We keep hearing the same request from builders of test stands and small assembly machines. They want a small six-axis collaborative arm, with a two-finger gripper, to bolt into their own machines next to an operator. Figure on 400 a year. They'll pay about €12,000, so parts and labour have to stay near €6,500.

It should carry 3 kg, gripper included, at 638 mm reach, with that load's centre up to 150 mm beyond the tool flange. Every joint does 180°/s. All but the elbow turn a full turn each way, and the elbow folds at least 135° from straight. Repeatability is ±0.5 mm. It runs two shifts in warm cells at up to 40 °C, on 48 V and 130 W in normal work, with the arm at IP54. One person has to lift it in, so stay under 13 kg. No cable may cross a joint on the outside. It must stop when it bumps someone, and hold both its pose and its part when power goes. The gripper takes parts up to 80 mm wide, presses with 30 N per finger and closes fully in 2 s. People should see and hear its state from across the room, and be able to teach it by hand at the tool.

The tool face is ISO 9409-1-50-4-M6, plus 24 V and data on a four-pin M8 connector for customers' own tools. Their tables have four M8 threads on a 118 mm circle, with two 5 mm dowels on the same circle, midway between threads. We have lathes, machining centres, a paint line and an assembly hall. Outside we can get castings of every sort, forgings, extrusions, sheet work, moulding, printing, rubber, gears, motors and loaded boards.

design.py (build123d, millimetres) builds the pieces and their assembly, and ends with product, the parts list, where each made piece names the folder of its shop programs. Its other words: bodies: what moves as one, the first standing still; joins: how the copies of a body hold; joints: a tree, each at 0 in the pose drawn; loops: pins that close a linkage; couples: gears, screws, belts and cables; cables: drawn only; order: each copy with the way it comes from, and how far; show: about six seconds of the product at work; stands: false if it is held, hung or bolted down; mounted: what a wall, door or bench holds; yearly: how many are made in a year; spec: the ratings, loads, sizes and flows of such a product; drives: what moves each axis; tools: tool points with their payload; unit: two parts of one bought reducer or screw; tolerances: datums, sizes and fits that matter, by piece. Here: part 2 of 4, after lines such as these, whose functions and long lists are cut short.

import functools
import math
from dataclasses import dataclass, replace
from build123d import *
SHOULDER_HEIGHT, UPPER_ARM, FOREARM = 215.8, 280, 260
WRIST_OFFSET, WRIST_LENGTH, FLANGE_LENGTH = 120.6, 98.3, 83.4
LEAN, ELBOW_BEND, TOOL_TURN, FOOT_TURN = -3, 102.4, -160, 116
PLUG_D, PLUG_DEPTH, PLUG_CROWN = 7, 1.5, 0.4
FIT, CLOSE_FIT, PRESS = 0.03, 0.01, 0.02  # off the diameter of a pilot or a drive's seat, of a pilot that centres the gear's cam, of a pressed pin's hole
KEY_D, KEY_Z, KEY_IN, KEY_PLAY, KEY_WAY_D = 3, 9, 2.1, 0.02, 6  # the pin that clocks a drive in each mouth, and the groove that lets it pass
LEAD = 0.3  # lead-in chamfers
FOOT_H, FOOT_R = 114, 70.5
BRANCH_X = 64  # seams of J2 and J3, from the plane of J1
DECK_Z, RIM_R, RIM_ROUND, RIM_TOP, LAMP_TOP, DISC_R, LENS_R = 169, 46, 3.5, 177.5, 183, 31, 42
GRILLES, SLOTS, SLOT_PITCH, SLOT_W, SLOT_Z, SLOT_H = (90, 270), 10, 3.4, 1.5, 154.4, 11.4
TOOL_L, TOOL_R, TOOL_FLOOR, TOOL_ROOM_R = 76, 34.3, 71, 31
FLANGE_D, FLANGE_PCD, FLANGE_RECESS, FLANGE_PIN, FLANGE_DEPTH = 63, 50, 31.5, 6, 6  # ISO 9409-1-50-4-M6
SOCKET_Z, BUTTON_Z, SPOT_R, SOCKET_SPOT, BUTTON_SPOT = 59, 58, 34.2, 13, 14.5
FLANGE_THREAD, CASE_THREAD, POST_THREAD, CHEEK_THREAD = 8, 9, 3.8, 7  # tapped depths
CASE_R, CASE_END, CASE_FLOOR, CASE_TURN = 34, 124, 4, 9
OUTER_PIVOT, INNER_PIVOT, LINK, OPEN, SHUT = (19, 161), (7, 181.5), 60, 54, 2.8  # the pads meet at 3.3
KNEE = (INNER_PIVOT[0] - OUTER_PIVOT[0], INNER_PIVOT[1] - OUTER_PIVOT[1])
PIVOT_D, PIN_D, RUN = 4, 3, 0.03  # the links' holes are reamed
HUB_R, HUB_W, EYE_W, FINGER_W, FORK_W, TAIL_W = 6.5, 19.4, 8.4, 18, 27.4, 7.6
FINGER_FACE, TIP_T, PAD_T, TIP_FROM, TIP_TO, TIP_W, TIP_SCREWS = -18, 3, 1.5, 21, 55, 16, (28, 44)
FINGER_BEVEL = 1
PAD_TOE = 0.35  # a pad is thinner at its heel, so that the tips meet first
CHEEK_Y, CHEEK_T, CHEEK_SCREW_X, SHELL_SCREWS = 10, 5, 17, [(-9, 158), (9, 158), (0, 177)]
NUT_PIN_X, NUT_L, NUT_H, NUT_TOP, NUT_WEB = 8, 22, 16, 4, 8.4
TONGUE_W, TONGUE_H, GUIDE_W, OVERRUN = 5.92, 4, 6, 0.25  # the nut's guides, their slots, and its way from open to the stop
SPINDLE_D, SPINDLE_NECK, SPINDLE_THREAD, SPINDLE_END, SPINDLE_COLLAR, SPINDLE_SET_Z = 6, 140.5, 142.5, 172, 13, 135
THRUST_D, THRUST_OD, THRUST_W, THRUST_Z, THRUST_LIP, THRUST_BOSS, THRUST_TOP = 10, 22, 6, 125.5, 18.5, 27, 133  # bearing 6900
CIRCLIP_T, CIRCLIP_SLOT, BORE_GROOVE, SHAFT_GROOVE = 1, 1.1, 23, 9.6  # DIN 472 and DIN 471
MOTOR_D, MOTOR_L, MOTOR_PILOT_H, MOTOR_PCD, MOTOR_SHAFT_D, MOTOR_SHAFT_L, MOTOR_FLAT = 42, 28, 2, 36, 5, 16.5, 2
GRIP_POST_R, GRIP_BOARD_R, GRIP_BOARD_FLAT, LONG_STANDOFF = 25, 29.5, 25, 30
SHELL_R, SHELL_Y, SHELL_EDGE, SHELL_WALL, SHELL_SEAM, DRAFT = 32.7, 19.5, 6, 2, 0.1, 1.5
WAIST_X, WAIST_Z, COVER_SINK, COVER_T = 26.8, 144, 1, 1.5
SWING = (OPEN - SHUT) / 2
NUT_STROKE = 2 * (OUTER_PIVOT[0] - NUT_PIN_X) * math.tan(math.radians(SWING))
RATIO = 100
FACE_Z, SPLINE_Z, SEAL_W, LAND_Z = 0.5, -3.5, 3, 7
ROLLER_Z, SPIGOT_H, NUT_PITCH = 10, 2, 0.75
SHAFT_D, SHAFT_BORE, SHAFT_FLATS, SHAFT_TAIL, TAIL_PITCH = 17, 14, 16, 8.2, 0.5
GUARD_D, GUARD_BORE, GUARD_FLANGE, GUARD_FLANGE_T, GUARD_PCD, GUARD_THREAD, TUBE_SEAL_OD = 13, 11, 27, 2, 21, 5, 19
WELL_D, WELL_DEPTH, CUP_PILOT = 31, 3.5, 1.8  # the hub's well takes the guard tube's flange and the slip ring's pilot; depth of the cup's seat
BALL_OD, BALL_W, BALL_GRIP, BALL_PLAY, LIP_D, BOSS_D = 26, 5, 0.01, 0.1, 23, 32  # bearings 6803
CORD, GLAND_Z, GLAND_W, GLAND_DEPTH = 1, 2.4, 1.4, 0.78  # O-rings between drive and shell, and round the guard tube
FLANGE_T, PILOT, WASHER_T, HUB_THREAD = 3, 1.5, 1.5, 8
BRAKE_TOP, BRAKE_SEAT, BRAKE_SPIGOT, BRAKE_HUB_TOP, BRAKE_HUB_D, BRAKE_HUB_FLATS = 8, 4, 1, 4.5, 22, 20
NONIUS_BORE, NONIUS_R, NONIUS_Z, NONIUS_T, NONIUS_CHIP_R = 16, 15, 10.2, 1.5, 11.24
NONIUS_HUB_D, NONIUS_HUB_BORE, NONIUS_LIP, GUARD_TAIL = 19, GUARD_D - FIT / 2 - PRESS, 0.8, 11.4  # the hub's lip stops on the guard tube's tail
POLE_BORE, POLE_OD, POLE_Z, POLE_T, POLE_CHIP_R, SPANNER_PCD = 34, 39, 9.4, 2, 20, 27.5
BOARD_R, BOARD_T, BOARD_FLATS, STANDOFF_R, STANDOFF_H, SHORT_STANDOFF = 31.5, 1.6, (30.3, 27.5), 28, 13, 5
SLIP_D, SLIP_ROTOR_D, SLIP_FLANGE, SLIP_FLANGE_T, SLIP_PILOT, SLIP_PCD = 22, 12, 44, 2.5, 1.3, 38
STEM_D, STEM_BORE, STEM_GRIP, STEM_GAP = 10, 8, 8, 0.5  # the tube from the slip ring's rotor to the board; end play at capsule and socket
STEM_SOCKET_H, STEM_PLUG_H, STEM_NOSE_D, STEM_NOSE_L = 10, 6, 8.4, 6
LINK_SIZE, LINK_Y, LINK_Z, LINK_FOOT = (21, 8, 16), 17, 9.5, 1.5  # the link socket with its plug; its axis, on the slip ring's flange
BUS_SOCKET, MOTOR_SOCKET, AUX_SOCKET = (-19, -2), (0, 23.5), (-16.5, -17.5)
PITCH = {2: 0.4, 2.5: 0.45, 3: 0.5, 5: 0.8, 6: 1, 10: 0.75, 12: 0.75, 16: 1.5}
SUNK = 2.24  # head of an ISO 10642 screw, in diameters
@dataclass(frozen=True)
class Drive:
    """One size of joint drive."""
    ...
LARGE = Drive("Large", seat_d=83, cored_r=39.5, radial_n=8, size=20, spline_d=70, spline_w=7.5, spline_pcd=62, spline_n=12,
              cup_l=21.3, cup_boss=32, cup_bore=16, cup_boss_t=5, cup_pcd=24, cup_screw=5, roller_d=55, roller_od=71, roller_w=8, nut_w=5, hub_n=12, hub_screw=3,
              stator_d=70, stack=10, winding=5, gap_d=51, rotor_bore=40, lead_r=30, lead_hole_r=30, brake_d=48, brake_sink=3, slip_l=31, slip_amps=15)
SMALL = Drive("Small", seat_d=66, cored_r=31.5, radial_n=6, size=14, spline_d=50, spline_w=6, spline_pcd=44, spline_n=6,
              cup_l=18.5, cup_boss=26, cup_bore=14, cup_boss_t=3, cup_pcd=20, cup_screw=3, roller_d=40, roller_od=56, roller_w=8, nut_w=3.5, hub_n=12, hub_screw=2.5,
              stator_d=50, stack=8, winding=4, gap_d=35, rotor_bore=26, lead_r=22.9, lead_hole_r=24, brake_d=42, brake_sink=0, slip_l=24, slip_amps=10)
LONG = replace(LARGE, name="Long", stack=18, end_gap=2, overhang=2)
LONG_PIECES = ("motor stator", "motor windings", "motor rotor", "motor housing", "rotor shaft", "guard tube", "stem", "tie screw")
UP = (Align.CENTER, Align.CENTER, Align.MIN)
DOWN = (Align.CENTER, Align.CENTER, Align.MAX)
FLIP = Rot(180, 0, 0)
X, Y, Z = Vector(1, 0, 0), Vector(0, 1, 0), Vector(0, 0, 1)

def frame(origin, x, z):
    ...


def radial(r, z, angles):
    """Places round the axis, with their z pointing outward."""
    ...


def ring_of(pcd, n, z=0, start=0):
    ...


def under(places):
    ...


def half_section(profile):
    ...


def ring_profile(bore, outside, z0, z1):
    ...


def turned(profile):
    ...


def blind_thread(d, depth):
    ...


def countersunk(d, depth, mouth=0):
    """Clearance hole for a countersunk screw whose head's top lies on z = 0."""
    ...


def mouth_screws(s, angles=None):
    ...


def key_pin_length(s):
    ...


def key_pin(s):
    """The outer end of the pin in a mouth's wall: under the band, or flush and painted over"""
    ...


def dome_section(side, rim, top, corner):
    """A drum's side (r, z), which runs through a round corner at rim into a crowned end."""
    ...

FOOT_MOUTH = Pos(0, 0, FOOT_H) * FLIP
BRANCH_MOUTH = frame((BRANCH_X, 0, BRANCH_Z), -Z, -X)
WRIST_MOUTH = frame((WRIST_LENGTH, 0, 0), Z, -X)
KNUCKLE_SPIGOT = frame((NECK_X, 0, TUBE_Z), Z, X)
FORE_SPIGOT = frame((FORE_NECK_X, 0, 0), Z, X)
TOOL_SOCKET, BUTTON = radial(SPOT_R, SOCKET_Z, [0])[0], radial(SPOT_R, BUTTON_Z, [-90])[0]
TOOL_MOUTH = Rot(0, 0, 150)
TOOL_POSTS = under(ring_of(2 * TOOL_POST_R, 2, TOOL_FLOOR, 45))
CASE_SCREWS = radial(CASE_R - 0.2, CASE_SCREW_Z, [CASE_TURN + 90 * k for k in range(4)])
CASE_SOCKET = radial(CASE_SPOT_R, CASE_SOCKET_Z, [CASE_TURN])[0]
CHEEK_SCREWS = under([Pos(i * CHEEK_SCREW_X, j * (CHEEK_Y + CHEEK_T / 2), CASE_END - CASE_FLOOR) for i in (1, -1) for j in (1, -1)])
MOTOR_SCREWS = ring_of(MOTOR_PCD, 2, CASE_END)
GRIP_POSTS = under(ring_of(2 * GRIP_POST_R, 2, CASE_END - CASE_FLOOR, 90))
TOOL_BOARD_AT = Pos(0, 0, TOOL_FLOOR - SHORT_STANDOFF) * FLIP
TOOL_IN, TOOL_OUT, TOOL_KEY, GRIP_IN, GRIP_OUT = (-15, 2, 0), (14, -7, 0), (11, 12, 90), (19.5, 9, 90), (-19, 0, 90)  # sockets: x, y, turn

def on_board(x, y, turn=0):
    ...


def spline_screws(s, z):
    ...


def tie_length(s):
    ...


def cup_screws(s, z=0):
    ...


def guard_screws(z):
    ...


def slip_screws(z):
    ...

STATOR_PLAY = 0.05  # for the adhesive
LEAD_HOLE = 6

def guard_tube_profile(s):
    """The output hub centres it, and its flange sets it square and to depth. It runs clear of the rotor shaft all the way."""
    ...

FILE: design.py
def make_guard_tube(s):
    with BuildPart() as tube:
        revolve(half_section(guard_tube_profile(s)), Axis.Z)
        with Locations(*guard_screws(s.well_z + GUARD_FLANGE_T)):
            add(countersunk(2, GUARD_FLANGE_T), mode=Mode.SUBTRACT)
    return tube.part


def nonius_hub_profile():
    """Pressed on the guard tube's tail up to its lip, which fixes the nonius ring's air gap."""
    bore, rim, spigot_r, back, end = NONIUS_HUB_BORE / 2, NONIUS_HUB_D / 2, (NONIUS_BORE - FIT) / 2, SHAFT_TAIL + 0.5, GUARD_TAIL + NONIUS_LIP
    return [(bore, back, LEAD), (rim, back, LEAD), (rim, NONIUS_Z), (spigot_r, NONIUS_Z), (spigot_r, end, LEAD), (GUARD_BORE / 2, end),
            (GUARD_BORE / 2, GUARD_TAIL), (bore, GUARD_TAIL)]


def make_nonius_hub():
    return turned(nonius_hub_profile())


# ---- Bought parts of a drive
def flatted(d, flats, play=0.05):
    with BuildSketch() as section:
        Circle((d + play) / 2)
        Rectangle(flats + play, 2 * d, mode=Mode.INTERSECT)
    return section.sketch


def make_circular_spline(s):
    bore, rim = 0.501 * s.pitch_d, s.spline_d / 2
    with BuildPart() as ring:
        revolve(half_section([(bore, s.front_z), (rim, s.front_z, 0.5), (rim, SPLINE_Z, 0.5), (bore, SPLINE_Z)]), Axis.Z)
        with Locations(*spline_screws(s, SPLINE_Z)):
            Hole(1.75, 10)
    return ring.part


def make_flexspline(s):
    r, wall, boss, floor = 0.4965 * s.pitch_d, 0.5, (s.cup_boss - FIT) / 2, s.cup_z - CUP_PILOT - 0.5
    with BuildPart() as cup:
        revolve(half_section([(r, s.front_z + 0.5), (r, SPLINE_Z), (r - 0.3, SPLINE_Z + 1), (r - 0.3, floor, 1), (boss, floor), (boss, s.cup_z, 0.4),
                              (s.cup_bore / 2, s.cup_z), (s.cup_bore / 2, s.cup_z - s.cup_boss_t), (boss, s.cup_z - s.cup_boss_t), (boss, floor - wall),
                              (r - 0.3 - wall, floor - wall, 0.8), (r - 0.3 - wall, s.front_z + 0.5)]), Axis.Z)
        with Locations(*cup_screws(s, s.cup_z)):
            Hole(s.cup_screw / 2 + 0.25, 6)
    return cup.part


def make_wave_generator(s):
    """Oval cam in its thin ball bearing, bored for the hollow shaft and bonded on its flats, with a collar for the tube's seal."""
    rim, balls, back, collar, top = 0.4965 * s.pitch_d - 0.9, 0.41 * s.pitch_d, s.front_z + 0.5, TUBE_SEAL_OD / 2, SPLINE_Z + SEAL_W + 0.5
    with BuildPart() as cam:
        revolve(half_section([(0, s.front_z), (SHAFT_D / 2 + 0.1, s.front_z), (SHAFT_D / 2 + 0.1, s.front_z - 1), (9.9, s.front_z - 1), (9.9, back), (rim, back),
                              (rim, SPLINE_Z), (balls + 1.2, SPLINE_Z), (balls + 1.2, SPLINE_Z - 2), (balls - 1.2, SPLINE_Z - 2), (balls - 1.2, SPLINE_Z),
                              (collar + 1.5, SPLINE_Z), (collar + 1.5, top), (collar, top, 0.5), (collar, SPLINE_Z), (0, SPLINE_Z)]), Axis.Z)
        extrude(flatted(SHAFT_D, SHAFT_FLATS), -20, mode=Mode.SUBTRACT)
    return cam.part


def bearing_ring(seat, other, width, vee=0):
    """One ring: chamfered at its seat, with a raceway vee deep."""
    r, race = seat / 2, other / 2
    groove = [(race, width / 2 + abs(vee)), (race + vee, width / 2), (race, width / 2 - abs(vee))] if vee else []
    return turned([(race, 0), (r, 0, LEAD), (r, width, LEAD), (race, width), *groove])


def make_roller_inner(s):
    """Inner ring with its crossed rollers."""
    return bearing_ring(s.roller_d, s.roller_d + 2 * s.shoulder + 0.4, s.roller_w, 0.3 * s.roller_w)


def make_roller_outer(s):
    return bearing_ring(s.roller_od, s.roller_d + 2 * s.shoulder + 0.5, s.roller_w, 0.3 * s.roller_w)


def make_ball_inner():
    return bearing_ring(SHAFT_D, 19.9, BALL_W)


def make_ball_outer():
    return bearing_ring(BALL_OD, 20, BALL_W)


def make_lip_seal(land, bore):
    lip, rim = land / 2 - 0.15, bore / 2 + 0.1  # rubber, drawn into land and bore
    return turned([(lip + 0.8, 0), (rim, 0), (rim, SEAL_W, LEAD), (rim - 1, SEAL_W), (rim - 1, 1), (lip + 1.3, 1), (lip + 0.7, 2.6), (lip, 2.4), (lip, 2)])


def make_o_ring(bore, cord):
    with BuildPart() as ring:
        Torus((bore + cord) / 2, cord / 2)
    return ring.part


def make_stator(s):
    with BuildPart() as stack:
        revolve(half_section([(s.gap_d / 2, s.stack_end), (s.stator_d / 2, s.stack_end), (s.stator_d / 2, s.stack_z, LEAD), (s.gap_d / 2, s.stack_z)]), Axis.Z)
        with Locations(*ring_of(s.gap_d, 18, s.stack_end)):
            Box(2.4, 1.2, s.stack, align=UP, mode=Mode.SUBTRACT)  # slot mouths
    return stack.part


def make_windings(s):
    inner, outer = s.gap_d / 2 + 1.3, s.stator_d / 2 - 2
    with BuildPart() as windings:
        for root, tip in ((s.stack_z, s.stack_z + s.winding), (s.stack_end, s.stack_end - s.winding)):
            revolve(half_section([(inner, root), (outer, root), (outer, tip, 1), (inner, tip, 1)]), Axis.Z)
    return windings.part


def make_magnet_rotor(s):
    low, high = s.stack_end - s.overhang, s.stack_z + s.overhang
    with BuildPart() as rotor:
        revolve(half_section([(s.rotor_bore / 2, low), (s.gap_d / 2 - 0.6, low), (s.gap_d / 2 - 0.6, high), (s.rotor_bore / 2, high, LEAD)]), Axis.Z)
        with Locations(*ring_of(s.gap_d, 20, low)):
            Box(5, 0.5, high - low, align=UP, mode=Mode.SUBTRACT)  # between the magnets
    return rotor.part


DISC_Z, DISC_T, DISC_GAP = 1.6, 1.2, 0.1  # the brake's disc, from its mounting face


def make_brake(s):
    """Friction plate with its spigot, armature and magnet body; z = 0 is the mounting face."""
    rim, room, top, low, high = s.brake_d / 2, s.brake_d / 2 - 5, BRAKE_TOP + s.brake_sink, DISC_Z - DISC_GAP, DISC_Z + DISC_T + DISC_GAP
    spigot_r = (BALL_OD - FIT) / 2
    with BuildPart() as brake:
        revolve(half_section([(LIP_D / 2, -BRAKE_SPIGOT), (spigot_r, -BRAKE_SPIGOT, LEAD), (spigot_r, 0), (rim, 0), (rim, top, LEAD), (12.5, top),
                              (12.5, high), (room, high), (room, low), (LIP_D / 2, low)]), Axis.Z)
        with Locations(*ring_of(s.brake_pcd, 3, BRAKE_SEAT)):
            Hole(1.45, BRAKE_SEAT)
            with Locations((1.5, 0)):
                Box(7.8, 5.4, top, align=UP, mode=Mode.SUBTRACT)
    return brake.part


def make_brake_disc(s):
    """It slides on its hub's flats, and finds its own place between plate and armature."""
    with BuildPart() as disc:
        revolve(half_section(ring_profile(0, s.brake_d - 11, DISC_Z, DISC_Z + DISC_T)), Axis.Z)
        extrude(flatted(BRAKE_HUB_D, BRAKE_HUB_FLATS), 5, mode=Mode.SUBTRACT)
    return disc.part


def make_brake_hub(s):
    low, top = -BRAKE_SPIGOT - BALL_PLAY, BRAKE_HUB_TOP + s.brake_sink
    with BuildPart() as hub:
        extrude(flatted(BRAKE_HUB_D, BRAKE_HUB_FLATS, 0), top)
        chamfer(hub.edges().group_by(Axis.Z)[-1], LEAD)
        Cylinder(9.9, -low, align=DOWN)
        extrude(flatted(SHAFT_D, SHAFT_FLATS), top, both=True, mode=Mode.SUBTRACT)
    return hub.part


def make_motor_encoder_ring():
    return turned(ring_profile(POLE_BORE, POLE_OD, POLE_Z, POLE_Z + POLE_T))


def make_output_encoder_ring():
    return turned(ring_profile(NONIUS_BORE, 2 * NONIUS_R, NONIUS_Z, NONIUS_Z + NONIUS_T))


def make_slip_ring_case(s):
    """Flanged capsule with the brushes, screwed on the output hub; z = 0 is its mounting face."""
    room, pilot, rim, top = SLIP_ROTOR_D / 2 + 0.05, WELL_D / 2 - 0.05, SLIP_FLANGE / 2, s.slip_l - SLIP_PILOT
    with BuildPart() as case:
        revolve(half_section([(room, -SLIP_PILOT), (pilot, -SLIP_PILOT, LEAD), (pilot, 0), (rim, 0), (rim, SLIP_FLANGE_T), (SLIP_D / 2, SLIP_FLANGE_T),
                              (SLIP_D / 2, top, 1), (0, top), (0, top - 2), (room, top - 2)]), Axis.Z)
        with Locations(*slip_screws(SLIP_FLANGE_T)):
            Hole(1.45)
    return case.part


def make_slip_ring_rotor(s):
    """It runs in the capsule's own ball bearings; its leads leave through the stub."""
    r, stub, top, end = SLIP_ROTOR_D / 2, STEM_BORE / 2 - 0.05, s.slip_l - SLIP_PILOT - 2.1, -SLIP_PILOT - STEM_GAP - STEM_GRIP
    return turned([(0, top), (r, top), (r, -SLIP_PILOT), (stub, -SLIP_PILOT), (stub, end, 0.5), (0, end)])


def make_stem(s):
    """Plastic tube round the rotor's leads: it keeps the rotor still with the board, and bends enough to take up run-out."""
    return turned(ring_profile(STEM_BORE, STEM_D, 0, s.stem_l))


def stem_nose(play=0):
    """The section of the stem's plug, with the flat that keys it."""
    with BuildSketch() as section:
        Circle(STEM_NOSE_D / 2 + play)
        split(bisect_by=Plane.XZ.offset(0.8 - STEM_NOSE_D / 2 - play))
    return section.sketch


def make_stem_plug():
    """z = 0 is the shoulder for the stem."""
    tail = STEM_BORE / 2 - 0.05
    with BuildPart() as plug:
        revolve(half_section([(0, -STEM_PLUG_H), (STEM_D / 2, -STEM_PLUG_H, 0.5), (STEM_D / 2, 0), (tail, 0), (tail, STEM_GRIP, 0.5), (0, STEM_GRIP)]), Axis.Z)
        extrude(Pos(0, 0, -STEM_PLUG_H) * stem_nose(), -STEM_NOSE_L)
        chamfer(plug.edges().group_by(Axis.Z)[0], 0.5)
    return plug.part


def make_stem_socket():
    """It stands on the driver board's underside and reaches into the guard tube."""
    with BuildPart() as socket:
        revolve(half_section([(0, 0), (STEM_D / 2, 0), (STEM_D / 2, STEM_SOCKET_H, LEAD), (0, STEM_SOCKET_H)]), Axis.Z)
        extrude(Pos(0, 0, STEM_SOCKET_H) * stem_nose(0.03), -STEM_NOSE_L, mode=Mode.SUBTRACT)
    return socket.part


def make_lead_sleeve():
    """It lines the hole through which the motor's leads leave."""
    return turned(ring_profile(LEAD_HOLE - 0.6, LEAD_HOLE + 0.2, -FLANGE_T, 0))


def make_link_socket():
    """End of the brushes' leads, with the link's plug latched in it. Two of the slip ring's screws hold its foot down."""
    long, wide, high = LINK_SIZE
    ears = slip_screws(0)[:2]
    with BuildPart() as socket:
        with BuildSketch():
            with Locations((0, ears[0].position.Y)):
                SlotCenterToCenter(2 * ears[0].position.X, 6)
            Circle(SLIP_D / 2 + 0.3, mode=Mode.SUBTRACT)
            with Locations(*ears):
                Circle(1.45, mode=Mode.SUBTRACT)
        extrude(amount=LINK_FOOT)
        with Locations((long / 4, LINK_Y)):
            Box(long / 2, wide, high, align=UP)
        with Locations((-long / 4, LINK_Y, LINK_Z)):
            Box(long / 2, wide - 1, 2 * (high - LINK_Z) - 1)  # plug
        with Locations((0, LINK_Y, high)):
            Box(long / 2, wide / 2, 1.2, align=UP)  # latch
    return socket.part


def make_board_socket(size):
    """Keyed board socket with its plug in it."""
    with BuildPart() as socket:
        Box(*size, align=UP)
        chamfer(socket.edges().filter_by(Axis.Z).group_by(Axis.Y)[0], 0.8)
    return socket.part


def make_standoff(height):
    with BuildPart() as post:
        with BuildSketch():
            RegularPolygon(2.25, 6, major_radius=False, rotation=30)
        extrude(amount=height)
        Cylinder(1.25, 3, align=DOWN)
        with Locations((0, 0, height)):
            Hole(1.25, standoff_thread(height))
    return post.part


def standoff_thread(height):
    return min(height - 0.8, 6)


# ---- Screws, plugs and sockets
def make_cap_screw(d, length):
    head, key = {2.5: (4.5, 2), 3: (5.5, 2.5), 5: (8.5, 4)}[d]
    with BuildPart() as screw:
        revolve(half_section([(0, -length), (d / 2, -length, 0.12 * d), (d / 2, 0), (head / 2, 0), (head / 2, d, 0.1 * d), (0, d)]), Axis.Z)
        with BuildSketch(Plane.XY.offset(d)):
            RegularPolygon(key / 2, 6, major_radius=False)
        extrude(amount=-0.55 * d, mode=Mode.SUBTRACT)
    return screw.part


def make_sunk_screw(d, length):
    head = SUNK * d / 2
    with BuildPart() as screw:
        revolve(half_section([(0, -length), (d / 2, -length, 0.1 * d), (d / 2, d / 2 - head), (head, 0), (0, 0)]), Axis.Z)
        with BuildSketch():
            RegularPolygon(d / 3, 6, major_radius=False)
        extrude(amount=-0.44 * d, mode=Mode.SUBTRACT)
    return screw.part


def make_set_screw(length):
    """z = 0 is its top."""
    with BuildPart() as screw:
        revolve(half_section([(0, -length), (1.5, -length, 0.36), (1.5, 0), (0, 0)]), Axis.Z)
        with BuildSketch():
            RegularPolygon(0.75, 6, major_radius=False)
        extrude(amount=-1.2, mode=Mode.SUBTRACT)
    return screw.part


def make_tapping_screw():
    return turned([(0, -13), (0.3, -13), (1.45, -10.7), (1.45, 0), (2.75, 0), (2.75, 1.4), (1.8, 2.4), (0, 2.4)])


def make_screw_plug():
    r, rib = PLUG_D / 2, PLUG_D / 2 + 0.25  # the soft rib grips and seals the counterbore
    with BuildPart() as plug:
        revolve(dome_section([(r, 0.2), (rib, 0.4), (rib, 1), (r, 1.1)], (r, PLUG_DEPTH), PLUG_DEPTH + PLUG_CROWN, 0.3), Axis.Z)
    return plug.part


def make_panel_socket(mate, thread, flange, high, length, contacts):
    """Round socket, screwed into the wall from outside. contacts: rings of (circle, count, diameter)."""
    with BuildPart() as socket:
        revolve(half_section([(0, -length), (thread / 2, -length), (thread / 2, 0), (flange / 2, 0), (flange / 2, high, 0.5),
                              (mate / 2, high), (mate / 2, high - 6), (0, high - 6)]), Axis.Z)
        with BuildSketch(Plane.XY.offset(1.5)):
            Circle(flange)
            RegularPolygon(0.46 * flange, 6, major_radius=False, mode=Mode.SUBTRACT)
        extrude(amount=high, mode=Mode.SUBTRACT)
        for circle, count, d in contacts:
            with Locations(*ring_of(circle, count, high - 6, 45)):
                Hole(d / 2, 2)
    return socket.part


SOCKET_H, ELBOW_Z, ELBOW_R, OUTLET_L = 3, 21, 5, 16


def make_plug_nut():
    with BuildPart() as nut:
        revolve(half_section([(0, -2), (4, -2), (4, SOCKET_H), (5, SOCKET_H), (5, SOCKET_H + 6, 0.5), (0, SOCKET_H + 6)]), Axis.Z)
        with Locations(*ring_of(10, 16, SOCKET_H + 1.5)):
            Box(0.6, 0.6, 5, align=UP, mode=Mode.SUBTRACT)  # knurl
    return nut.part


def make_plug_body():
    """Moulded right-angle body with a round back and a sunk panel in each side; the cable leaves along +x through a ribbed sleeve."""
    ribs = [p for k in range(4) for p in ((4 - 0.2 * k, 8 + 2 * k), (4 - 0.2 * k, 9.2 + 2 * k), (3, 9.2 + 2 * k), (3, 10 + 2 * k))]
    foot = SOCKET_H + 6
    with BuildPart() as body:
        with BuildSketch(Plane.XY.offset(foot)) as section:
            Circle(ELBOW_R)
            Rectangle(ELBOW_R, 2 * ELBOW_R, align=(Align.MIN, Align.CENTER))
            fillet(section.vertices().group_by(Axis.X)[-1], 1.2)
        extrude(amount=ELBOW_Z + ELBOW_R - foot)
        fillet(body.edges().filter_by(Plane.XY), 0.8)
        with Locations((1.2, 0, foot + 6)), GridLocations(0, 2 * ELBOW_R, 1, 2):
            Box(4, 0.8, 6, mode=Mode.SUBTRACT)
        add(Pos(0, 0, ELBOW_Z) * Rot(0, 90, 0) * turned([(0, 0), (4, 0), *ribs[1:], (0, OUTLET_L)]))
    return body.part


def make_dust_cap():
    """The plug that screws into the tool socket when that is not in use, hanging on its tether."""
    with BuildPart() as cap:
        revolve(half_section(ring_profile(11.7, 12.9, 0, 1.5)), Axis.Z)
        with Locations((7, 0, 1.2)):
            Box(1.2, 2.5, 6, align=UP)
        with Locations((11.6, 0, 3)):
            add(turned([(0, -1.5), (4, -1.5, 0.5), (4, 3.5), (5, 3.5), (5, 9, 0.5), (0, 9)]))
    return cap.part


def make_teach_button():
    return turned([(0, -16), (5, -16), (5, -10), (6, -10), (6, 0), (7, 0), (7, 1.2), (5.8, 2.2), (4.7, 2.2), (4.7, 1.2), (4.4, 1.2), (4.4, 2.3, LEAD), (0, 2.3)])


# ---- Gripper
def gripper_case_profile():
    """One bore takes the motor's pilot and the lead screw's bearing; the lip behind it bears the pull of a grip."""
    floor, lip = CASE_END - CASE_FLOOR, THRUST_Z + THRUST_W
    return [(CASE_R, TOOL_L, LEAD), (CASE_R, CASE_END, LEAD), (THRUST_BOSS / 2, CASE_END), (THRUST_BOSS / 2, THRUST_TOP, LEAD), (THRUST_LIP / 2, THRUST_TOP, LEAD),
            (THRUST_LIP / 2, lip), (THRUST_OD / 2, lip), (THRUST_OD / 2, floor, 0.5), (FLANGE_D / 2, floor), (FLANGE_D / 2, TOOL_L, 0.5)]


def make_gripper_case():
    with BuildPart() as case:
        revolve(half_section(gripper_case_profile()), Axis.Z)
        revolve(half_section(ring_profile(0, BORE_GROOVE, THRUST_Z - CIRCLIP_SLOT, THRUST_Z)), Axis.Z, mode=Mode.SUBTRACT)
        with Locations(*CASE_SCREWS, *MOTOR_SCREWS):
            add(countersunk(3, 5), mode=Mode.SUBTRACT)
        with Locations(*CHEEK_SCREWS):
            add(countersunk(2.5, 5), mode=Mode.SUBTRACT)
        with Locations(*GRIP_POSTS):
            Hole(1.25, 5)
        with Locations(CASE_SOCKET):
            Cylinder(SOCKET_SPOT / 2, 3, align=UP, mode=Mode.SUBTRACT)
            Hole(5, 5)
    return case.part


CHEEK_SIDE = [(10.5, THRUST_TOP + 1), (10.5, CASE_END), (21, CASE_END), (21, 146), (24, 157), (24, 167), (11, 187)]
CHEEK_OUTLINE = CHEEK_SIDE + [(-x, z) for x, z in CHEEK_SIDE[::-1]]
PIVOTS = [(side * x, z) for x, z in (OUTER_PIVOT, INNER_PIVOT) for side in (1, -1)]
NUT_Z = OUTER_PIVOT[1] + NUT_STROKE / 2  # its pins, with the fingers open
GUIDE_FROM, GUIDE_TO, STOP_RELIEF = SPINDLE_THREAD, NUT_Z + NUT_TOP + OVERRUN, 3


def across(y):
    """Sketch plane for outlines (x, z); it extrudes toward -y."""
    return Plane.XZ.offset(-y)


def make_cheek():
    """Side plate that carries the pivots; its slot guides the nut, and stops it past open"""
    with BuildPart() as cheek:
        with BuildSketch(across(CHEEK_Y + CHEEK_T)):
            Polygon(*CHEEK_OUTLINE, align=None)
            with Locations(*PIVOTS):
                Circle((PIVOT_D - PRESS) / 2, mode=Mode.SUBTRACT)
            with Locations(*SHELL_SCREWS):
                Circle(1.5, mode=Mode.SUBTRACT)
            with Locations((0, GUIDE_FROM)):
                Circle(GUIDE_W / 2, mode=Mode.SUBTRACT)
                Rectangle(GUIDE_W, GUIDE_TO - GUIDE_FROM, align=(Align.CENTER, Align.MIN), mode=Mode.SUBTRACT)
            with Locations((0, GUIDE_TO - STOP_RELIEF / 2)):
                SlotCenterToCenter(GUIDE_W, STOP_RELIEF, mode=Mode.SUBTRACT)
        extrude(amount=CHEEK_T)
        with Locations(*under([Pos(x, CHEEK_Y + CHEEK_T / 2, CASE_END) for x in (CHEEK_SCREW_X, -CHEEK_SCREW_X)])):
            add(blind_thread(2.5, CHEEK_THREAD), mode=Mode.SUBTRACT)
    return cheek.part


def shell_outline(waist, wide, chin):
    """The gripper's body, or its hollow, seen from its face: a waist, shoulders and a round chin."""
    with BuildSketch() as outline:
        with BuildLine():
            Line((0, WAIST_Z), (waist, WAIST_Z))
            Bezier((waist, WAIST_Z), (waist, WAIST_Z + 9), (wide, WAIST_Z + 11), (wide, chin - wide))
            RadiusArc((wide, chin - wide), (0, chin), -wide)
            mirror(about=Plane.YZ)
        make_face()
    return outline.sketch


def cover_outline(play=0):
    with BuildSketch() as outline:
        with Locations((0, 165.5)):
            Circle(24.5 + play)
        with Locations((0, 103)):
            Circle(49 - play, mode=Mode.SUBTRACT)
        fillet(outline.vertices().group_by(Axis.Y)[0], 1.5)
    return outline.sketch


def shell_body(wall=0):
    """Half of the gripper's body, drafted from y = 0; with a wall, the room in it."""
    collar, face, lean = CASE_END + 7, SHELL_Y - 1.3 * wall, math.tan(math.radians(DRAFT))
    waist, wide, chin = WAIST_X - wall, 32.5 - 1.6 * wall, 198 - 1.6 * wall
    with BuildPart() as body:
        loft([across(y) * shell_outline(waist - lean * y, wide - lean * y, chin - lean * y) for y in (0, face)], ruled=True)
        fillet(body.edges().filter_by(lambda e: e.center().Z > WAIST_Z + 1 and e.center().Y > face - 1), SHELL_EDGE - wall)
        for z, x, y, corner in ((collar - wall, 31.2, 31.2, 30), (collar + 4 - wall, 27.8, 25, 21), (collar + 8.5, WAIST_X, 20.8, 12), (WAIST_Z, WAIST_X - 0.03, face + wall - 0.03, SHELL_EDGE)):
            with BuildSketch(Plane.XY.offset(z)) as neck:
                Trapezoid(2 * (x - wall), y - wall, 90 - DRAFT, align=(Align.CENTER, Align.MIN))
                fillet(neck.vertices().group_by(Axis.Y)[-1], corner - wall)
        loft()
        rim = [(SHELL_R - SHELL_WALL, CASE_END), *[(SHELL_R, CASE_END + 0.3)] * (not wall)]
        revolve(half_section([(0, CASE_END - wall), *rim, (SHELL_R - wall, collar - wall, 0.6), (0, collar - wall + 5)]), Axis.Z, 180)
    return body.part


def shell_skin():
    with BuildPart() as skin:
        add(shell_body())
        split(bisect_by=across(SHELL_SEAM), keep=Keep.BOTTOM)
        extrude(across(SHELL_Y - COVER_SINK) * cover_outline(0.25), 5, dir=Y, mode=Mode.SUBTRACT)
        with Locations(Pos(19, SHELL_Y - COVER_SINK, 181.5) * Rot(-90, 0, 0)):
            Cylinder(1.6, 3, align=UP, mode=Mode.SUBTRACT)  # notch to lift the cover
        with Locations(*SHELL_SCREW_PLACES):
            add(countersunk(3, SHELL_Y - COVER_SINK - 0.1 - CHEEK_Y - CHEEK_T), mode=Mode.SUBTRACT)
    return skin.part


def shell_room():
    with BuildPart() as room:
        add(shell_body(SHELL_WALL))
        with Locations(*[Pos(x, CHEEK_Y + CHEEK_T, z) * Rot(-90, 0, 0) for x, z in SHELL_SCREWS]):
            Cone(4, 4.5, 3, align=UP, mode=Mode.SUBTRACT)  # bosses that bear on the cheek
    return room.part


def shell_windows():
    """Ways out for the outer and the inner links, with a bevel round them."""
    with BuildPart() as windows:
        for top, high in ((162, 7.7), (180.5, HUB_W / 2 + 0.8)):
            with BuildSketch(Plane.XZ), Locations((0, top)):
                Rectangle(80, 205 - top, align=(Align.CENTER, Align.MIN))
            extrude(amount=-high, taper=3)
        for side in (1, -1):
            for x, size, corner in ((28.9, (28.6, 7.3, 87), 1), (34, (42, 14, 83), 5)):
                with BuildSketch(Plane((side * x, 0, 177), -Z, X)) as bevel:
                    Trapezoid(*size, align=(Align.CENTER, Align.MIN))
                    fillet(bevel.vertices().group_by(Axis.Y)[-1], corner)
            loft()
    return windows.part


def make_gripper_shell():
    with BuildPart() as shell:
        add(shell_skin())
        add(shell_room(), mode=Mode.SUBTRACT)
        add(shell_windows(), mode=Mode.SUBTRACT)
    return shell.part


SHELL_SCREW_PLACES = [Pos(x, SHELL_Y - COVER_SINK - 0.1, z) * Rot(-90, 0, 0) for x, z in SHELL_SCREWS]


def make_gripper_cover():
    with BuildPart() as cover:
        extrude(across(SHELL_Y - COVER_SINK) * cover_outline(), COVER_T, dir=Y)
    return cover.part


def bar_outline(*eyes):
    """A bar through round eyes (x, z, radius)."""
    with BuildSketch() as bar:
        for (x0, z0, r0), (x1, z1, r1) in zip(eyes, eyes[1:]):
            heading, lean = math.atan2(z1 - z0, x1 - x0), math.acos((r0 - r1) / math.hypot(x1 - x0, z1 - z0))
            ends = ((x0, z0, r0, -lean), (x1, z1, r1, -lean), (x1, z1, r1, lean), (x0, z0, r0, lean))
            Polygon(*[(x + r * math.cos(heading + a), z + r * math.sin(heading + a)) for x, z, r, a in ends], align=None)
        for x, z, r in eyes:
            with Locations((x, z)):
                Circle(r)
    return bar.sketch


def width_outline(rows):
    """A link seen on edge, from rows (z, width)."""
    with BuildSketch(Plane.YZ) as outline:
        Polygon(*[(w / 2, z) for z, w in rows], *[(-w / 2, z) for z, w in rows[::-1]], align=None)
    return outline.sketch


OUTER_WIDTHS = [(-8, 14), (16, 14), (LINK - 8, EYE_W), (LINK + 5, EYE_W)]
OUTER_BEVEL = Vector(3.8, 7, 16), Vector(4.1, EYE_W / 2 - 1, LINK - 8)  # the line in which a 45 degree bevel meets the link's back
TAIL, FORK_ROOT = Rot(0, 0, 180 + OPEN - SWING), 10.7


def outer_link_outline(tail):
    with BuildSketch() as outline:
        add(bar_outline((-1.2, 0, 4.8), (0, LINK, 4.2)))
        Circle(HUB_R)
        if tail:
            with Locations(TAIL):
                Polygon((0, -6), (9, -5.6), (13.6, -3.8), (13.6, 3.8), (9, 5.6), (0, 6), align=None)
        corners = [(3.7, 5.4, 0), (-6, 3.4, 0), *[(0.5, -6.5, 0)] * tail]
        fillet([outline.vertices().sort_by_distance(corner)[0] for corner in corners], 3.2)
    return outline.sketch

def make_outer_link():
    """Pivot at the origin, finger pin on +z. The nut's pin works the forked tail with 220 N, so this link is metal."""
    with BuildPart() as link:
        extrude(Plane.XZ * outer_link_outline(tail=False), HUB_W / 2, both=True)
        extrude(width_outline(OUTER_WIDTHS), 8, both=True, mode=Mode.INTERSECT)
        with BuildSketch(Plane.XZ):
            add(outer_link_outline(tail=True))
            with Locations(TAIL * Pos(FORK_ROOT + 5, 0)):
                SlotCenterToCenter(10, PIN_D + RUN, mode=Mode.SUBTRACT)
        extrude(amount=TAIL_W / 2, both=True)
        for side in (1, -1):
            start, end = (Vector(p.X, side * p.Y, p.Z) for p in OUTER_BEVEL)
            split(bisect_by=Plane(start, z_dir=(end - start).cross(Vector(-side, 1, 0))))
        Cylinder(HUB_R, HUB_W, rotation=(90, 0, 0))
        for z, d in ((0, PIVOT_D), (LINK, PIN_D)):
            with Locations(Pos(0, 0, z) * Rot(90, 0, 0)):
                Hole((d + RUN) / 2)
    return link.part


def make_inner_link():
    """Forked link that keeps the finger parallel."""
    gap = FINGER_W + 0.6
    with BuildPart() as link:
        extrude(Plane.XZ * bar_outline((0, 0, 4.8), (-1.5, 44, 4), (0, LINK, 3.8)), FORK_W / 2, both=True)
        extrude(width_outline([(-6, HUB_W), (20, HUB_W), (42, FORK_W), (LINK + 5, FORK_W)]), 8, both=True, mode=Mode.INTERSECT)
        with BuildSketch(Plane.YZ) as arch:
            Polygon((4, 29), (gap / 2, 42), (gap / 2, LINK + 6), (-gap / 2, LINK + 6), (-gap / 2, 42), (-4, 29), align=None)
            fillet(arch.vertices().group_by(Axis.Y)[0], 5)
        extrude(amount=8, both=True, mode=Mode.SUBTRACT)
        for z, d in ((0, PIVOT_D), (LINK, PIN_D)):
            with Locations(Pos(0, 0, z) * Rot(90, 0, 0)):
                Hole((d + RUN) / 2)
    return link.part


TIP_SCREW_PLACES = [Pos(FINGER_FACE - TIP_T, 0, z) * Rot(0, -90, 0) for z in TIP_SCREWS]


def make_finger():
    """The origin is the outer link's pin."""
    with BuildPart() as finger:
        with BuildSketch(Plane.XZ) as side:
            Polygon((3.8, 2.3), (-9.5, 26), (-10, 51), (FINGER_FACE, 54), (FINGER_FACE, 14), (-3, -3.2), align=None)
            fillet(side.vertices().filter_by(lambda v: v.Y > 5), 2)
        extrude(amount=FINGER_W / 2, both=True)
        chamfer(finger.edges().filter_by(Plane.XZ), FINGER_BEVEL)
        Cylinder(4.5, FINGER_W, rotation=(90, 0, 0))
        with Locations(*[Pos(x, 0, z) * Rot(90, 0, 0) for x, z in ((0, 0), KNEE)]):
            Hole((PIN_D + RUN) / 2)
        with BuildSketch(Plane.XZ):  # room for the outer link's eye
            Circle(5)
            Polygon((6, 3), (-14, 3), (-14, -6), (6, -6), align=None)
        extrude(amount=EYE_W / 2 + 0.3, both=True, mode=Mode.SUBTRACT)
        with Locations(*TIP_SCREW_PLACES):
            Hole(1.2, TIP_T + 7.5)
    return finger.part


def tip_outline(x):
    with BuildSketch(Plane((x, 0, (TIP_FROM + TIP_TO) / 2), Y, X)) as outline:
        RectangleRounded(TIP_W, TIP_TO - TIP_FROM, 2)
    return outline.sketch


def make_fingertip():
    with BuildPart() as tip:
        extrude(tip_outline(FINGER_FACE - TIP_T), TIP_T)
        with Locations(*TIP_SCREW_PLACES):
            add(countersunk(3, 4), mode=Mode.SUBTRACT)
    return tip.part


def make_finger_pad():
    with BuildPart() as pad:
        extrude(tip_outline(FINGER_FACE - TIP_T - PAD_T), PAD_T)
        split(bisect_by=Plane((FINGER_FACE - TIP_T - PAD_T, 0, TIP_TO + 0.5), z_dir=(TIP_TO - TIP_FROM, 0, PAD_TOE)))
    return pad.part


CLIP_T, CLIP_GROOVE, PIN_END = 0.6, 2.3, 1.8


def finger_pin_profile(grip):
    half = [(PIN_D / 2, grip / 2 + 0.1), (CLIP_GROOVE / 2, grip / 2 + 0.1), (CLIP_GROOVE / 2, grip / 2 + 0.8), (PIN_D / 2, grip / 2 + 0.8),
            (PIN_D / 2, grip / 2 + PIN_END, LEAD), (0, grip / 2 + PIN_END)]
    return [(r, -z, *c) for r, z, *c in half[::-1]] + half


def make_finger_pin(grip):
    return turned(finger_pin_profile(grip))


def make_e_clip():
    with BuildPart() as clip:
        with BuildSketch():
            Circle(3)
            Circle(CLIP_GROOVE / 2, mode=Mode.SUBTRACT)
            Polygon((0, -0.9), (3.2, -1.2), (3.2, 1.2), (0, 0.9), align=None, mode=Mode.SUBTRACT)
        extrude(amount=CLIP_T)
    return clip.part


def make_dowel(d, length):
    return turned([(0, 0), (d / 2, 0, 0.1 * d), (d / 2, length, 0.1 * d), (0, length)])


NUT_WIDE = 2 * CHEEK_Y - 0.2


def nut_outline():
    with BuildSketch() as outline:
        Rectangle(NUT_L, 2 * (CHEEK_Y + TONGUE_H))
        with Locations((NUT_WEB / 2 + 10, 0), (-NUT_WEB / 2 - 10, 0)):
            RectangleRounded(20, TAIL_W + 2, 2.5, mode=Mode.SUBTRACT)
    return outline.sketch


def make_drive_nut():
    """Its tongues slide in the cheeks; z = 0 is at its pins. Thread, tongues and forks run in lithium grease with MoS2"""
    with BuildPart() as nut:
        extrude(Pos(0, 0, NUT_TOP) * nut_outline(), -NUT_H)
        with GridLocations(TONGUE_W + 10, NUT_WIDE + 10, 2, 2):
            Box(10, 10, 2 * NUT_H, mode=Mode.SUBTRACT)
        Hole(SPINDLE_D / 2)
        with Locations(*[Pos(x, 0, 0) * Rot(90, 0, 0) for x in (NUT_PIN_X, -NUT_PIN_X)]):
            Hole((PIN_D - PRESS) / 2)
    return nut.part


def make_gripper_motor():
    """z = 0 is its mounting face."""
    pilot, bore = (THRUST_OD - FIT) / 2, MOTOR_SHAFT_D / 2 + 0.03
    with BuildPart() as motor:
        revolve(half_section([(0, -MOTOR_L), (MOTOR_D / 2, -MOTOR_L, 1), (MOTOR_D / 2, 0), (pilot, 0), (pilot, MOTOR_PILOT_H, LEAD),
                              (bore, MOTOR_PILOT_H), (bore, -10), (0, -10)]), Axis.Z)
        with Locations(*ring_of(MOTOR_PCD, 2)):
            Hole(1.5, 5)
    return motor.part


def make_gripper_motor_shaft():
    with BuildPart() as shaft:
        revolve(half_section([(0, -9.95), (MOTOR_SHAFT_D / 2 - 0.01, -9.95), (MOTOR_SHAFT_D / 2 - 0.01, MOTOR_SHAFT_L, LEAD), (0, MOTOR_SHAFT_L)]), Axis.Z)
        with Locations((MOTOR_FLAT + 1, 0, MOTOR_SHAFT_L)):
            Box(2, MOTOR_SHAFT_D, 10, align=DOWN, mode=Mode.SUBTRACT)
    return shaft.part


SPINDLE_FOOT, SPINDLE_BORE_Z, SPINDLE_CORE = THRUST_Z - 3, CASE_END - CASE_FLOOR + MOTOR_SHAFT_L + 0.5, 4.6


def spindle_profile():
    r, journal = SPINDLE_D / 2, (THRUST_D + BALL_GRIP) / 2
    return [(SPINDLE_COLLAR / 2, SPINDLE_FOOT, LEAD), (SPINDLE_COLLAR / 2, THRUST_Z), (journal, THRUST_Z), (journal, SPINDLE_NECK, 0.5), (r, SPINDLE_NECK),
            (r, SPINDLE_END, 0.6), (0, SPINDLE_END), (0, SPINDLE_FOOT)]


def spindle_set_screw(r):
    return radial(r, SPINDLE_SET_Z, [0])[0]


def make_spindle():
    """Its collar bears on the 6900, so the motor gives it torque only"""
    with BuildPart() as spindle:
        revolve(half_section(spindle_profile()), Axis.Z)
        for root, low, high in ((SHAFT_GROOVE, THRUST_Z + THRUST_W, THRUST_Z + THRUST_W + CIRCLIP_SLOT), (SPINDLE_CORE, SPINDLE_NECK, SPINDLE_THREAD)):
            revolve(half_section(ring_profile(root, SPINDLE_COLLAR, low, high)), Axis.Z, mode=Mode.SUBTRACT)
        with Locations((0, 0, SPINDLE_FOOT)):
            Hole(MOTOR_SHAFT_D / 2, SPINDLE_BORE_Z - SPINDLE_FOOT)
        with Locations(spindle_set_screw(THRUST_D / 2)):
            Hole(1.5, 4)
    return spindle.part


def circlip(outside, inside, lug, lug_r):
    """outside, inside: radius and y of the ring's two circles. lug: the place of a hole for the pliers."""
    with BuildPart() as clip:
        with BuildSketch():
            for (radius, y), mode in ((outside, Mode.ADD), (inside, Mode.SUBTRACT)):
                with Locations((0, y)):
                    Circle(radius, mode=mode)
            Rectangle(2 * lug[0], 2 * outside[0], align=(Align.CENTER, Align.MAX), mode=Mode.SUBTRACT)
            with Locations(lug, (-lug[0], lug[1])):
                Circle(lug_r)
                Circle(lug_r / 2, mode=Mode.SUBTRACT)
        extrude(amount=CIRCLIP_T)
    return clip.part


def make_shaft_circlip():
    return circlip((6.2, 0.4), (SHAFT_GROOVE / 2, 0), (2.7, -5.8), 1.5)


def make_bore_circlip():
    return circlip((BORE_GROOVE / 2, 0), (9.5, -0.5), (4.5, -8.1), 2)


# ---- Where the links stand
SHOULDER = Pos(0, 0, SHOULDER_HEIGHT) * Rot(LEAN, 0, 0)
ELBOW = SHOULDER * Pos(0, 0, UPPER_ARM)
FORE = ELBOW * Rot(ELBOW_BEND, 0, 0)
WRIST = FORE * Pos(0, 0, FOREARM) * Rot(90 - LEAN - ELBOW_BEND, 0, 0)
FOOT, BASE = Rot(0, 0, FOOT_TURN), Pos(0, 0, FOOT_H)
KNUCKLES = [SHOULDER * frame((BRANCH_X, 0, 0), Z, X), ELBOW * frame((BRANCH_X, 0, 0), -Z, X), FORE * frame((BRANCH_X, 0, 0), Z, -X)]
FORE_END = FORE * frame((WRIST_OFFSET - WRIST_LENGTH, 0, FOREARM), -Z, -X)
WRISTS = [WRIST * frame((WRIST_OFFSET, 0, 0), -X, -Z), WRIST * frame((WRIST_OFFSET, 0, WRIST_LENGTH), -Z, Y)]
TOOL = WRISTS[1] * Rot(0, 0, TOOL_TURN) * FLIP
SPIGOTS = [*[k * KNUCKLE_SPIGOT for k in KNUCKLES], FORE_END * FORE_SPIGOT]
SIDES = [TOOL, TOOL * Rot(0, 0, 180)]
OUTER_LINKS, INNER_LINKS = ([side * Pos(x, 0, z) * Rot(0, OPEN, 0) for side in SIDES] for x, z in (OUTER_PIVOT, INNER_PIVOT))
FINGERS = [link * Pos(0, 0, LINK) * Rot(0, -OPEN, 0) for link in OUTER_LINKS]
SHORT_PINS, LONG_PINS = ([f * Pos(x, 0, z) * Rot(-90, 0, 0) for f in FINGERS] for x, z in ((0, 0), KNEE))
CLIPS = [pin * end * Pos(0, 0, grip / 2 + 0.15) * Rot(0, 0, 180) for pins, grip in ((SHORT_PINS, FINGER_W), (LONG_PINS, FORK_W)) for pin in pins for end in (Location(), FLIP)]
NUT = TOOL * Pos(0, 0, NUT_Z)
GRIP_MOTOR = TOOL * Pos(0, 0, CASE_END - CASE_FLOOR)
GRIP_BOARD = GRIP_MOTOR * FLIP * Pos(0, 0, LONG_STANDOFF)
LAMP_BOARD = BASE * Pos(0, 0, DECK_Z)
VENTS = [BASE * Rot(0, 0, side) for side in GRILLES]
# The tool socket's key is set so far round that the gripper's loop passes 2 mm under the wrist's barrel at every angle of J6
PLUGS = [TOOL * TOOL_SOCKET * Rot(0, 0, -42), TOOL * CASE_SOCKET * Rot(0, 0, -47)]


@dataclass(frozen=True)
class ArmAxis:
    """A drive in its place: the motor lies in the mouth of one shell, the output in that of the other."""

    name: str
    s: Drive
    mouth: Location
    output: Location
    motor_body: str
    output_body: str

    fixed = property(lambda a: a.mouth * FLIP)
    rear = property(lambda a: a.mouth * Pos(0, 0, -a.s.back_z))
    brake = property(lambda a: a.rear * Pos(0, 0, -a.s.brake_sink))
    board = property(lambda a: a.rear * Pos(0, 0, STANDOFF_H))
    glands = property(lambda a: [side * Pos(0, 0, GLAND_Z + GLAND_W / 2) for side in (a.mouth, a.output)])
    key_pins = property(lambda a: [side * key_pin(a.s) * FLIP for side in (a.mouth, a.output)])
    slip = property(lambda a: a.output * Pos(0, 0, a.s.lid_top))
    link = property(lambda a: a.slip * Pos(0, 0, SLIP_FLANGE_T))
    stem = property(lambda a: a.fixed * Pos(0, 0, a.s.stem_z))
    motor_screws = property(lambda a: [a.mouth * p for p in mouth_screws(a.s)])
    output_screws = property(lambda a: [a.output * p for p in mouth_screws(a.s, a.s.output_angles)])


AXES = J1, J2, J3, J4, J5, J6 = [
    ArmAxis("J1 base", LARGE, FOOT * FOOT_MOUTH, BASE, "foot", "base"),
    ArmAxis("J2 shoulder", LONG, BASE * BRANCH_MOUTH, KNUCKLES[0], "base", "upper arm"),
    ArmAxis("J3 elbow", LARGE, KNUCKLES[1], KNUCKLES[2], "upper arm", "forearm"),
    ArmAxis("J4 wrist 1", SMALL, WRISTS[0] * WRIST_MOUTH, FORE_END, "wrist 1", "forearm"),
    ArmAxis("J5 wrist 2", SMALL, WRISTS[1] * WRIST_MOUTH, WRISTS[0], "wrist 2", "wrist 1"),
    ArmAxis("J6 tool", SMALL, TOOL * TOOL_MOUTH, WRISTS[1], "tool", "wrist 2"),
]
BIG, LITTLE = AXES[:3], AXES[3:]
SHELL_SCREWS_AT = [p for a in AXES for p in a.motor_screws + a.output_screws]
PLUGS_AT = [p for a in LITTLE for p in a.motor_screws + a.output_screws]
SHORT_POSTS, LONG_POSTS = ([TOOL * p for p in posts] for posts in (TOOL_POSTS, GRIP_POSTS))
BOARD_SCREWS = [p * Pos(0, 0, high + BOARD_T) for posts, high in ((SHORT_POSTS, SHORT_STANDOFF), (LONG_POSTS, LONG_STANDOFF)) for p in posts]
TOOL_BOARD = TOOL * TOOL_BOARD_AT
SIGNAL_SOCKETS = [*[a.board * on_board(*AUX_SOCKET) for a in AXES], LAMP_BOARD * FLIP, TOOL_BOARD * on_board(*TOOL_IN), GRIP_BOARD * on_board(*GRIP_OUT)]
LEAD_SOCKETS = [TOOL_BOARD * on_board(*TOOL_OUT), GRIP_BOARD * on_board(*GRIP_IN)]
BUTTON_SOCKET = TOOL_BOARD * on_board(*TOOL_KEY)
SHELLS = [("Foot-1", "Base housing-1"), ("Base housing-1", "Knuckle-1"), ("Knuckle-2", "Knuckle-3"),  # round each drive's motor and output
          ("Wrist housing-1", "Forearm end-1"), ("Wrist housing-2", "Wrist housing-1"), ("Tool flange housing-1", "Wrist housing-2")]


def copies(piece, places):
    return [place * piece for place in places]


def fixed(make, axes):
    return copies(make(axes[0].s), [a.fixed for a in axes])


def output(make, axes):
    return copies(make(axes[0].s), [a.output for a in axes])


# ---- Pieces, bodies and joins
WHITE, WHITE_PLASTIC, GREY, RED = "#eef0f2 paint", "#eef0f2 plastic", "#74797d", "#a3222c"
ALU, HARD_ALU, CAST_ALU = "aluminium 6061-T6", "aluminium 7075-T6", "aluminium A356"
BUS_WAYS = "2 x 15 A and 3 x 2 A"
GEAR_MOTOR = f"flat brushless planetary gear motor {MOTOR_D} x {MOTOR_L} with Hall sensors, 24 V, 10 W, 0.25 N m, 400 rpm"


def point(place, *p):
    return [round(v, 3) for v in (place * Pos(*(p or (0, 0, 0)))).position]


def way(place, *v):
    return [round(c, 6) for c in ((place * Pos(*(v or (0, 0, 1)))).position - place.position).normalized()]


def named(piece, count, first=1):
    return [f"{piece}-{first + k}" for k in range(count)]


def made(name, material, finish, **more):
    return {name: {"folder": name.lower().replace(" ", "_"), "material": material, "finish": finish, **more}}


def unit(title, material, finish, grams, **more):
    return {"bought": title, "material": material, "finish": finish, "grams": grams, **more}


def thread(male, d, start, end, pitch=None, x=0):
    return {"male": male, "d": d, "pitch": pitch or PITCH[d], "from": [x, 0, start], "to": [x, 0, end]}


def tail_thread(s):
    return thread(True, SHAFT_D, s.back_z - SHAFT_TAIL, s.back_z - BRAKE_HUB_TOP + 1.5, TAIL_PITCH)


def motor_pieces(s, motor_nm, motor_grams, stem_grams=1.7):
    """The motor, with its catalogue's lasting torque in a housing at 25 C, and the bought pieces whose length follows it."""
    motor = f"frameless torque motor {s.stator_d} x {s.stack}, bore {s.rotor_bore}, {motor_nm} N m, 48 V" + ", wound to order for 3500 rpm" * (s is LONG)
    n = s.name
    return {
        f"{n} motor stator": unit(motor, "laminated silicon steel", "steel", motor_grams[0]),
        f"{n} motor windings": unit(motor, "copper, potted", "copper", motor_grams[1]),
        f"{n} motor rotor": unit(motor, "steel ring with neodymium magnets", "nickel", motor_grams[2]),
        f"{n} stem": unit(f"polyamide tube {STEM_D} x {STEM_BORE}, cut to {s.stem_l:.1f}", "PA12", "black plastic", stem_grams),
        f"{n} tie screw": {"bought": f"ISO4762 M3x{tie_length(s)}"},
    }


def drive_pieces(s, gear_nm, gear_grams, motor_nm, motor_grams, roller_kn, roller_grams, brake_nm, brake_grams, slip_grams):
    # The gear's ring, cup length and ratings are those of the catalogue's high-torque grade; its cup boss and cam are made to order for the hollow shaft
    gear = f"strain wave reducer, hollow cup component set {s.size}, {RATIO} to 1, {gear_nm} N m"
    # The roller bearings are made to order with the section and rollers of the 8 mm thin series; static ratings scaled from its sizes 50 and 60
    roller = f"crossed roller bearing {s.roller_d} x {s.roller_od} x {s.roller_w}, {roller_kn} kN"
    brake = f"spring-applied brake {brake_nm} N m, 24 V, bore {SHAFT_D}, {s.brake_d} x {BRAKE_TOP + s.brake_sink}"
    slip = f"flanged capsule slip ring {SLIP_D} x {s.slip_l}, 2 x {s.slip_amps} A and 3 x 2 A"
    nut = (s.roller_d, s.roller_top, s.nose_z, NUT_PITCH)
    n = s.name
    return {
        **made(f"{n} carrier", HARD_ALU, "aluminium", threads=[thread(True, *nut)]),
        **made(f"{n} ring nut", "steel C45", "blackened steel", threads=[thread(False, *nut)]),
        **made(f"{n} output ring", HARD_ALU, "aluminium"),
        **made(f"{n} output hub", HARD_ALU, "aluminium"),
        **made(f"{n} cup clamp", "stainless steel 304", "stainless steel"),
        **made(f"{n} guard tube", "stainless steel 303", "stainless steel"),
        **made(f"{n} front flange", ALU, "aluminium"),
        **made(f"{n} motor housing", ALU, "aluminium"),
        **made(f"{n} rear flange", ALU, "aluminium"),
        **made(f"{n} rotor shaft", "alloy steel 42CrMo4", "bright steel", threads=[tail_thread(s)]),
        f"{n} circular spline": unit(gear, "cast iron", "grey steel", gear_grams[0]),
        f"{n} flexspline": unit(gear, "alloy steel", "bright steel", gear_grams[1]),
        f"{n} wave generator": unit(gear, "bearing steel", "bright steel", gear_grams[2]),
        **motor_pieces(s, motor_nm, motor_grams),
        f"{n} crossed roller inner ring": unit(roller, "bearing steel", "ground steel", roller_grams[0]),
        f"{n} crossed roller outer ring": unit(roller, "bearing steel", "ground steel", roller_grams[1]),
        f"{n} brake": unit(brake, "steel, copper coil", "blackened steel", brake_grams[0]),
        f"{n} brake disc": unit(brake, "steel with lining", "grey steel", brake_grams[1]),
        f"{n} brake hub": unit(brake, "steel", "bright steel", brake_grams[2]),
        f"{n} slip ring case": unit(slip, "gold alloy brushes in PBT", "black plastic", slip_grams[0]),
        f"{n} slip ring rotor": unit(slip, "gold-plated rings on PBT", "gold", slip_grams[1]),
        f"{n} lip seal": unit(f"thin shaft seal {s.land_d} x {s.seal_od} x {SEAL_W}, NBR, made to order", "rubber NBR", "black rubber", 3),
        f"{n} O-ring": {"bought": f"ORING {s.seat_d - 2 * CORD}x{CORD}"},
        f"{n} cup screw": {"bought": "ISO4762 M5x14" if s is LARGE else "ISO4762 M3x10"},
        f"{n} hub screw": {"bought": f"ISO4762 M{s.hub_screw}x12"},
        f"{n} spline screw": {"bought": "ISO10642 M3x16"},
        f"{n} key pin": {"bought": f"ISO2338 {KEY_D}x{key_pin_length(s)}", "finish": WHITE},
    }


def seat(d, z, band, place=Location(), **more):
    """A round face, and its band on the size as drawn."""
    return {"at": point(place, 0, -d / 2, z), "size": band, "ra": 0.8, **more}


def level(r, z, band=0.02):
    return {"at": [0, -r, z], "place": band}


def size_of(s, piece):
    """The size in which a drive takes a piece."""
    return LARGE if s is LONG and piece not in LONG_PIECES else s


def drive_tolerances(s):
    """The seats that keep gear, motor, bearings and encoders concentric, and the faces that clamp the bearings."""
    roller, ball, rear = ROLLER_Z + s.roller_w / 2, BALL_W / 2, s.back_z - s.rear_ball
    pocket = [seat(s.flange_d, s.front_z - 0.7, "H7", position=0.02)] if s.flange_d > s.spline_d else []  # bored with the spline's seat in one chucking
    features = {
        "carrier": [seat(s.roller_d, roller, "h6"), seat(s.spline_d, SPLINE_Z - 5.2, "H7", position=0.02), *pocket, seat(s.seat_d - FIT, -10, "js6")],
        "output ring": [seat(s.roller_od, roller, "H7"), seat(s.seat_d - FIT, roller, "js6"), level(s.roller_od / 2 - 0.7, ROLLER_Z)],
        "output hub": [seat(s.roller_od - FIT, s.roller_top + 1, "js6"), seat(s.cup_boss, s.cup_z - CUP_PILOT / 2, "H7"), seat(GUARD_D, s.well_z - 2, "H7"),
                       level(s.roller_od / 2 - 1, s.roller_top), level(GUARD_D / 2 + 1.5, s.well_z)],
        "guard tube": [seat(GUARD_D - FIT / 2, SPLINE_Z, "js6"), level(GUARD_D / 2 + 1.5, s.well_z), level(GUARD_BORE / 2 + 0.3, s.back_z - GUARD_TAIL, 0.05)],
        "front flange": [seat(BALL_OD, s.front_ball + ball, "H7"), seat(s.flange_d - CLOSE_FIT, s.front_z - PILOT, "js6")],
        "motor housing": [seat(s.flange_d, s.joint_z - PILOT, "H7"), seat(s.stator_d + STATOR_PLAY, s.stack_end, "H7")],
        "rear flange": [seat(BALL_OD, rear - ball, "H7"), seat(s.stator_d + STATOR_PLAY - FIT, -FLANGE_T - 0.6, "js6"), level(LIP_D / 2 + 0.7, rear - BALL_W)],
        "rotor shaft": [seat(SHAFT_D + BALL_GRIP, s.front_ball + ball, "js6"), seat(SHAFT_D, s.rear_ball + ball, "h6"), seat(s.rotor_bore - FIT, s.stack_z - 3, "h7")]}
    return {f"{s.name} {piece}": {"general": "ISO 2768-fH", "features": rows} for piece, rows in features.items() if size_of(s, piece) is s}


def nonius_tolerances():
    """The hub's press fit, and the faces that set the ring's run-out and air gap."""
    return {"Nonius hub": {"general": "ISO 2768-fH", "features": [
        seat(NONIUS_HUB_BORE, NONIUS_Z, "js6"), seat(NONIUS_BORE - FIT, GUARD_TAIL, "h7"),
        level(GUARD_BORE / 2 + 0.3, GUARD_TAIL, 0.05), level(NONIUS_BORE / 2 + 0.7, NONIUS_Z, 0.05)]}}


def shell_tolerances():
    """The drives' seats in the shells, the tool flange and the gripper's bearing."""
    mouths = {"Foot": [(LARGE, FOOT_MOUTH)], "Base housing": [(LARGE, Location()), (LARGE, BRANCH_MOUTH)], "Knuckle": [(LARGE, Location())],
              "Forearm end": [(SMALL, Location())], "Wrist housing": [(SMALL, Location()), (SMALL, WRIST_MOUTH)], "Tool flange housing": [(SMALL, TOOL_MOUTH)]}
    features = {shell: [seat(s.seat_d, 11, "H7", mouth, ra=1.6) for s, mouth in rows] for shell, rows in mouths.items()}
    features["Tool flange housing"] += [seat(FLANGE_D - FIT, FLANGE_LENGTH - 2, [-0.016, 0.015], ra=1.6), seat(FLANGE_RECESS, FLANGE_LENGTH - 3, "H7", ra=1.6)]  # within 63 h8
    features["Gripper case"] = [seat(FLANGE_D, FLANGE_LENGTH, "H7", ra=1.6), seat(THRUST_OD, THRUST_Z + 3, "H7")]
    features["Gripper lead screw"] = [seat(THRUST_D + BALL_GRIP, THRUST_Z + 3, "js6")]
    return {piece: {"general": "ISO 2768-mK", "features": rows} for piece, rows in features.items()}


def standoff(height, grams):
    return unit(f"male-female hexagon standoff M2.5 x {height} + 3, brass", "brass", "brass", grams,
                threads=[thread(True, 2.5, 0, -3), thread(False, 2.5, height, height - standoff_thread(height))])


def own(a, piece, each=1):
    """One drive's copies of a piece that comes in several sizes."""
    size = size_of(a.s, piece)
    users = [b for b in AXES if size_of(b.s, piece) is size]
    return named(f"{size.name} {piece}", each, users.index(a) * each + 1)


def common(a, piece, each=1):
    """One drive's copies of a piece that all six share."""
    return named(piece, each, AXES.index(a) * each + 1)


def one(a, *pieces):
    return [(common if piece[0].isupper() else own)(a, piece)[0] for piece in pieces]


def shell_screws(a, piece="Shell screw", axes=AXES):
    """The radial screws, or their caps, of a drive's motor side and of its output side."""
    if a not in axes:
        return [], []
    first = 1 + sum(len(b.motor_screws + b.output_screws) for b in axes[:axes.index(a)])
    return named(piece, len(a.motor_screws), first), named(piece, len(a.output_screws), first + len(a.motor_screws))
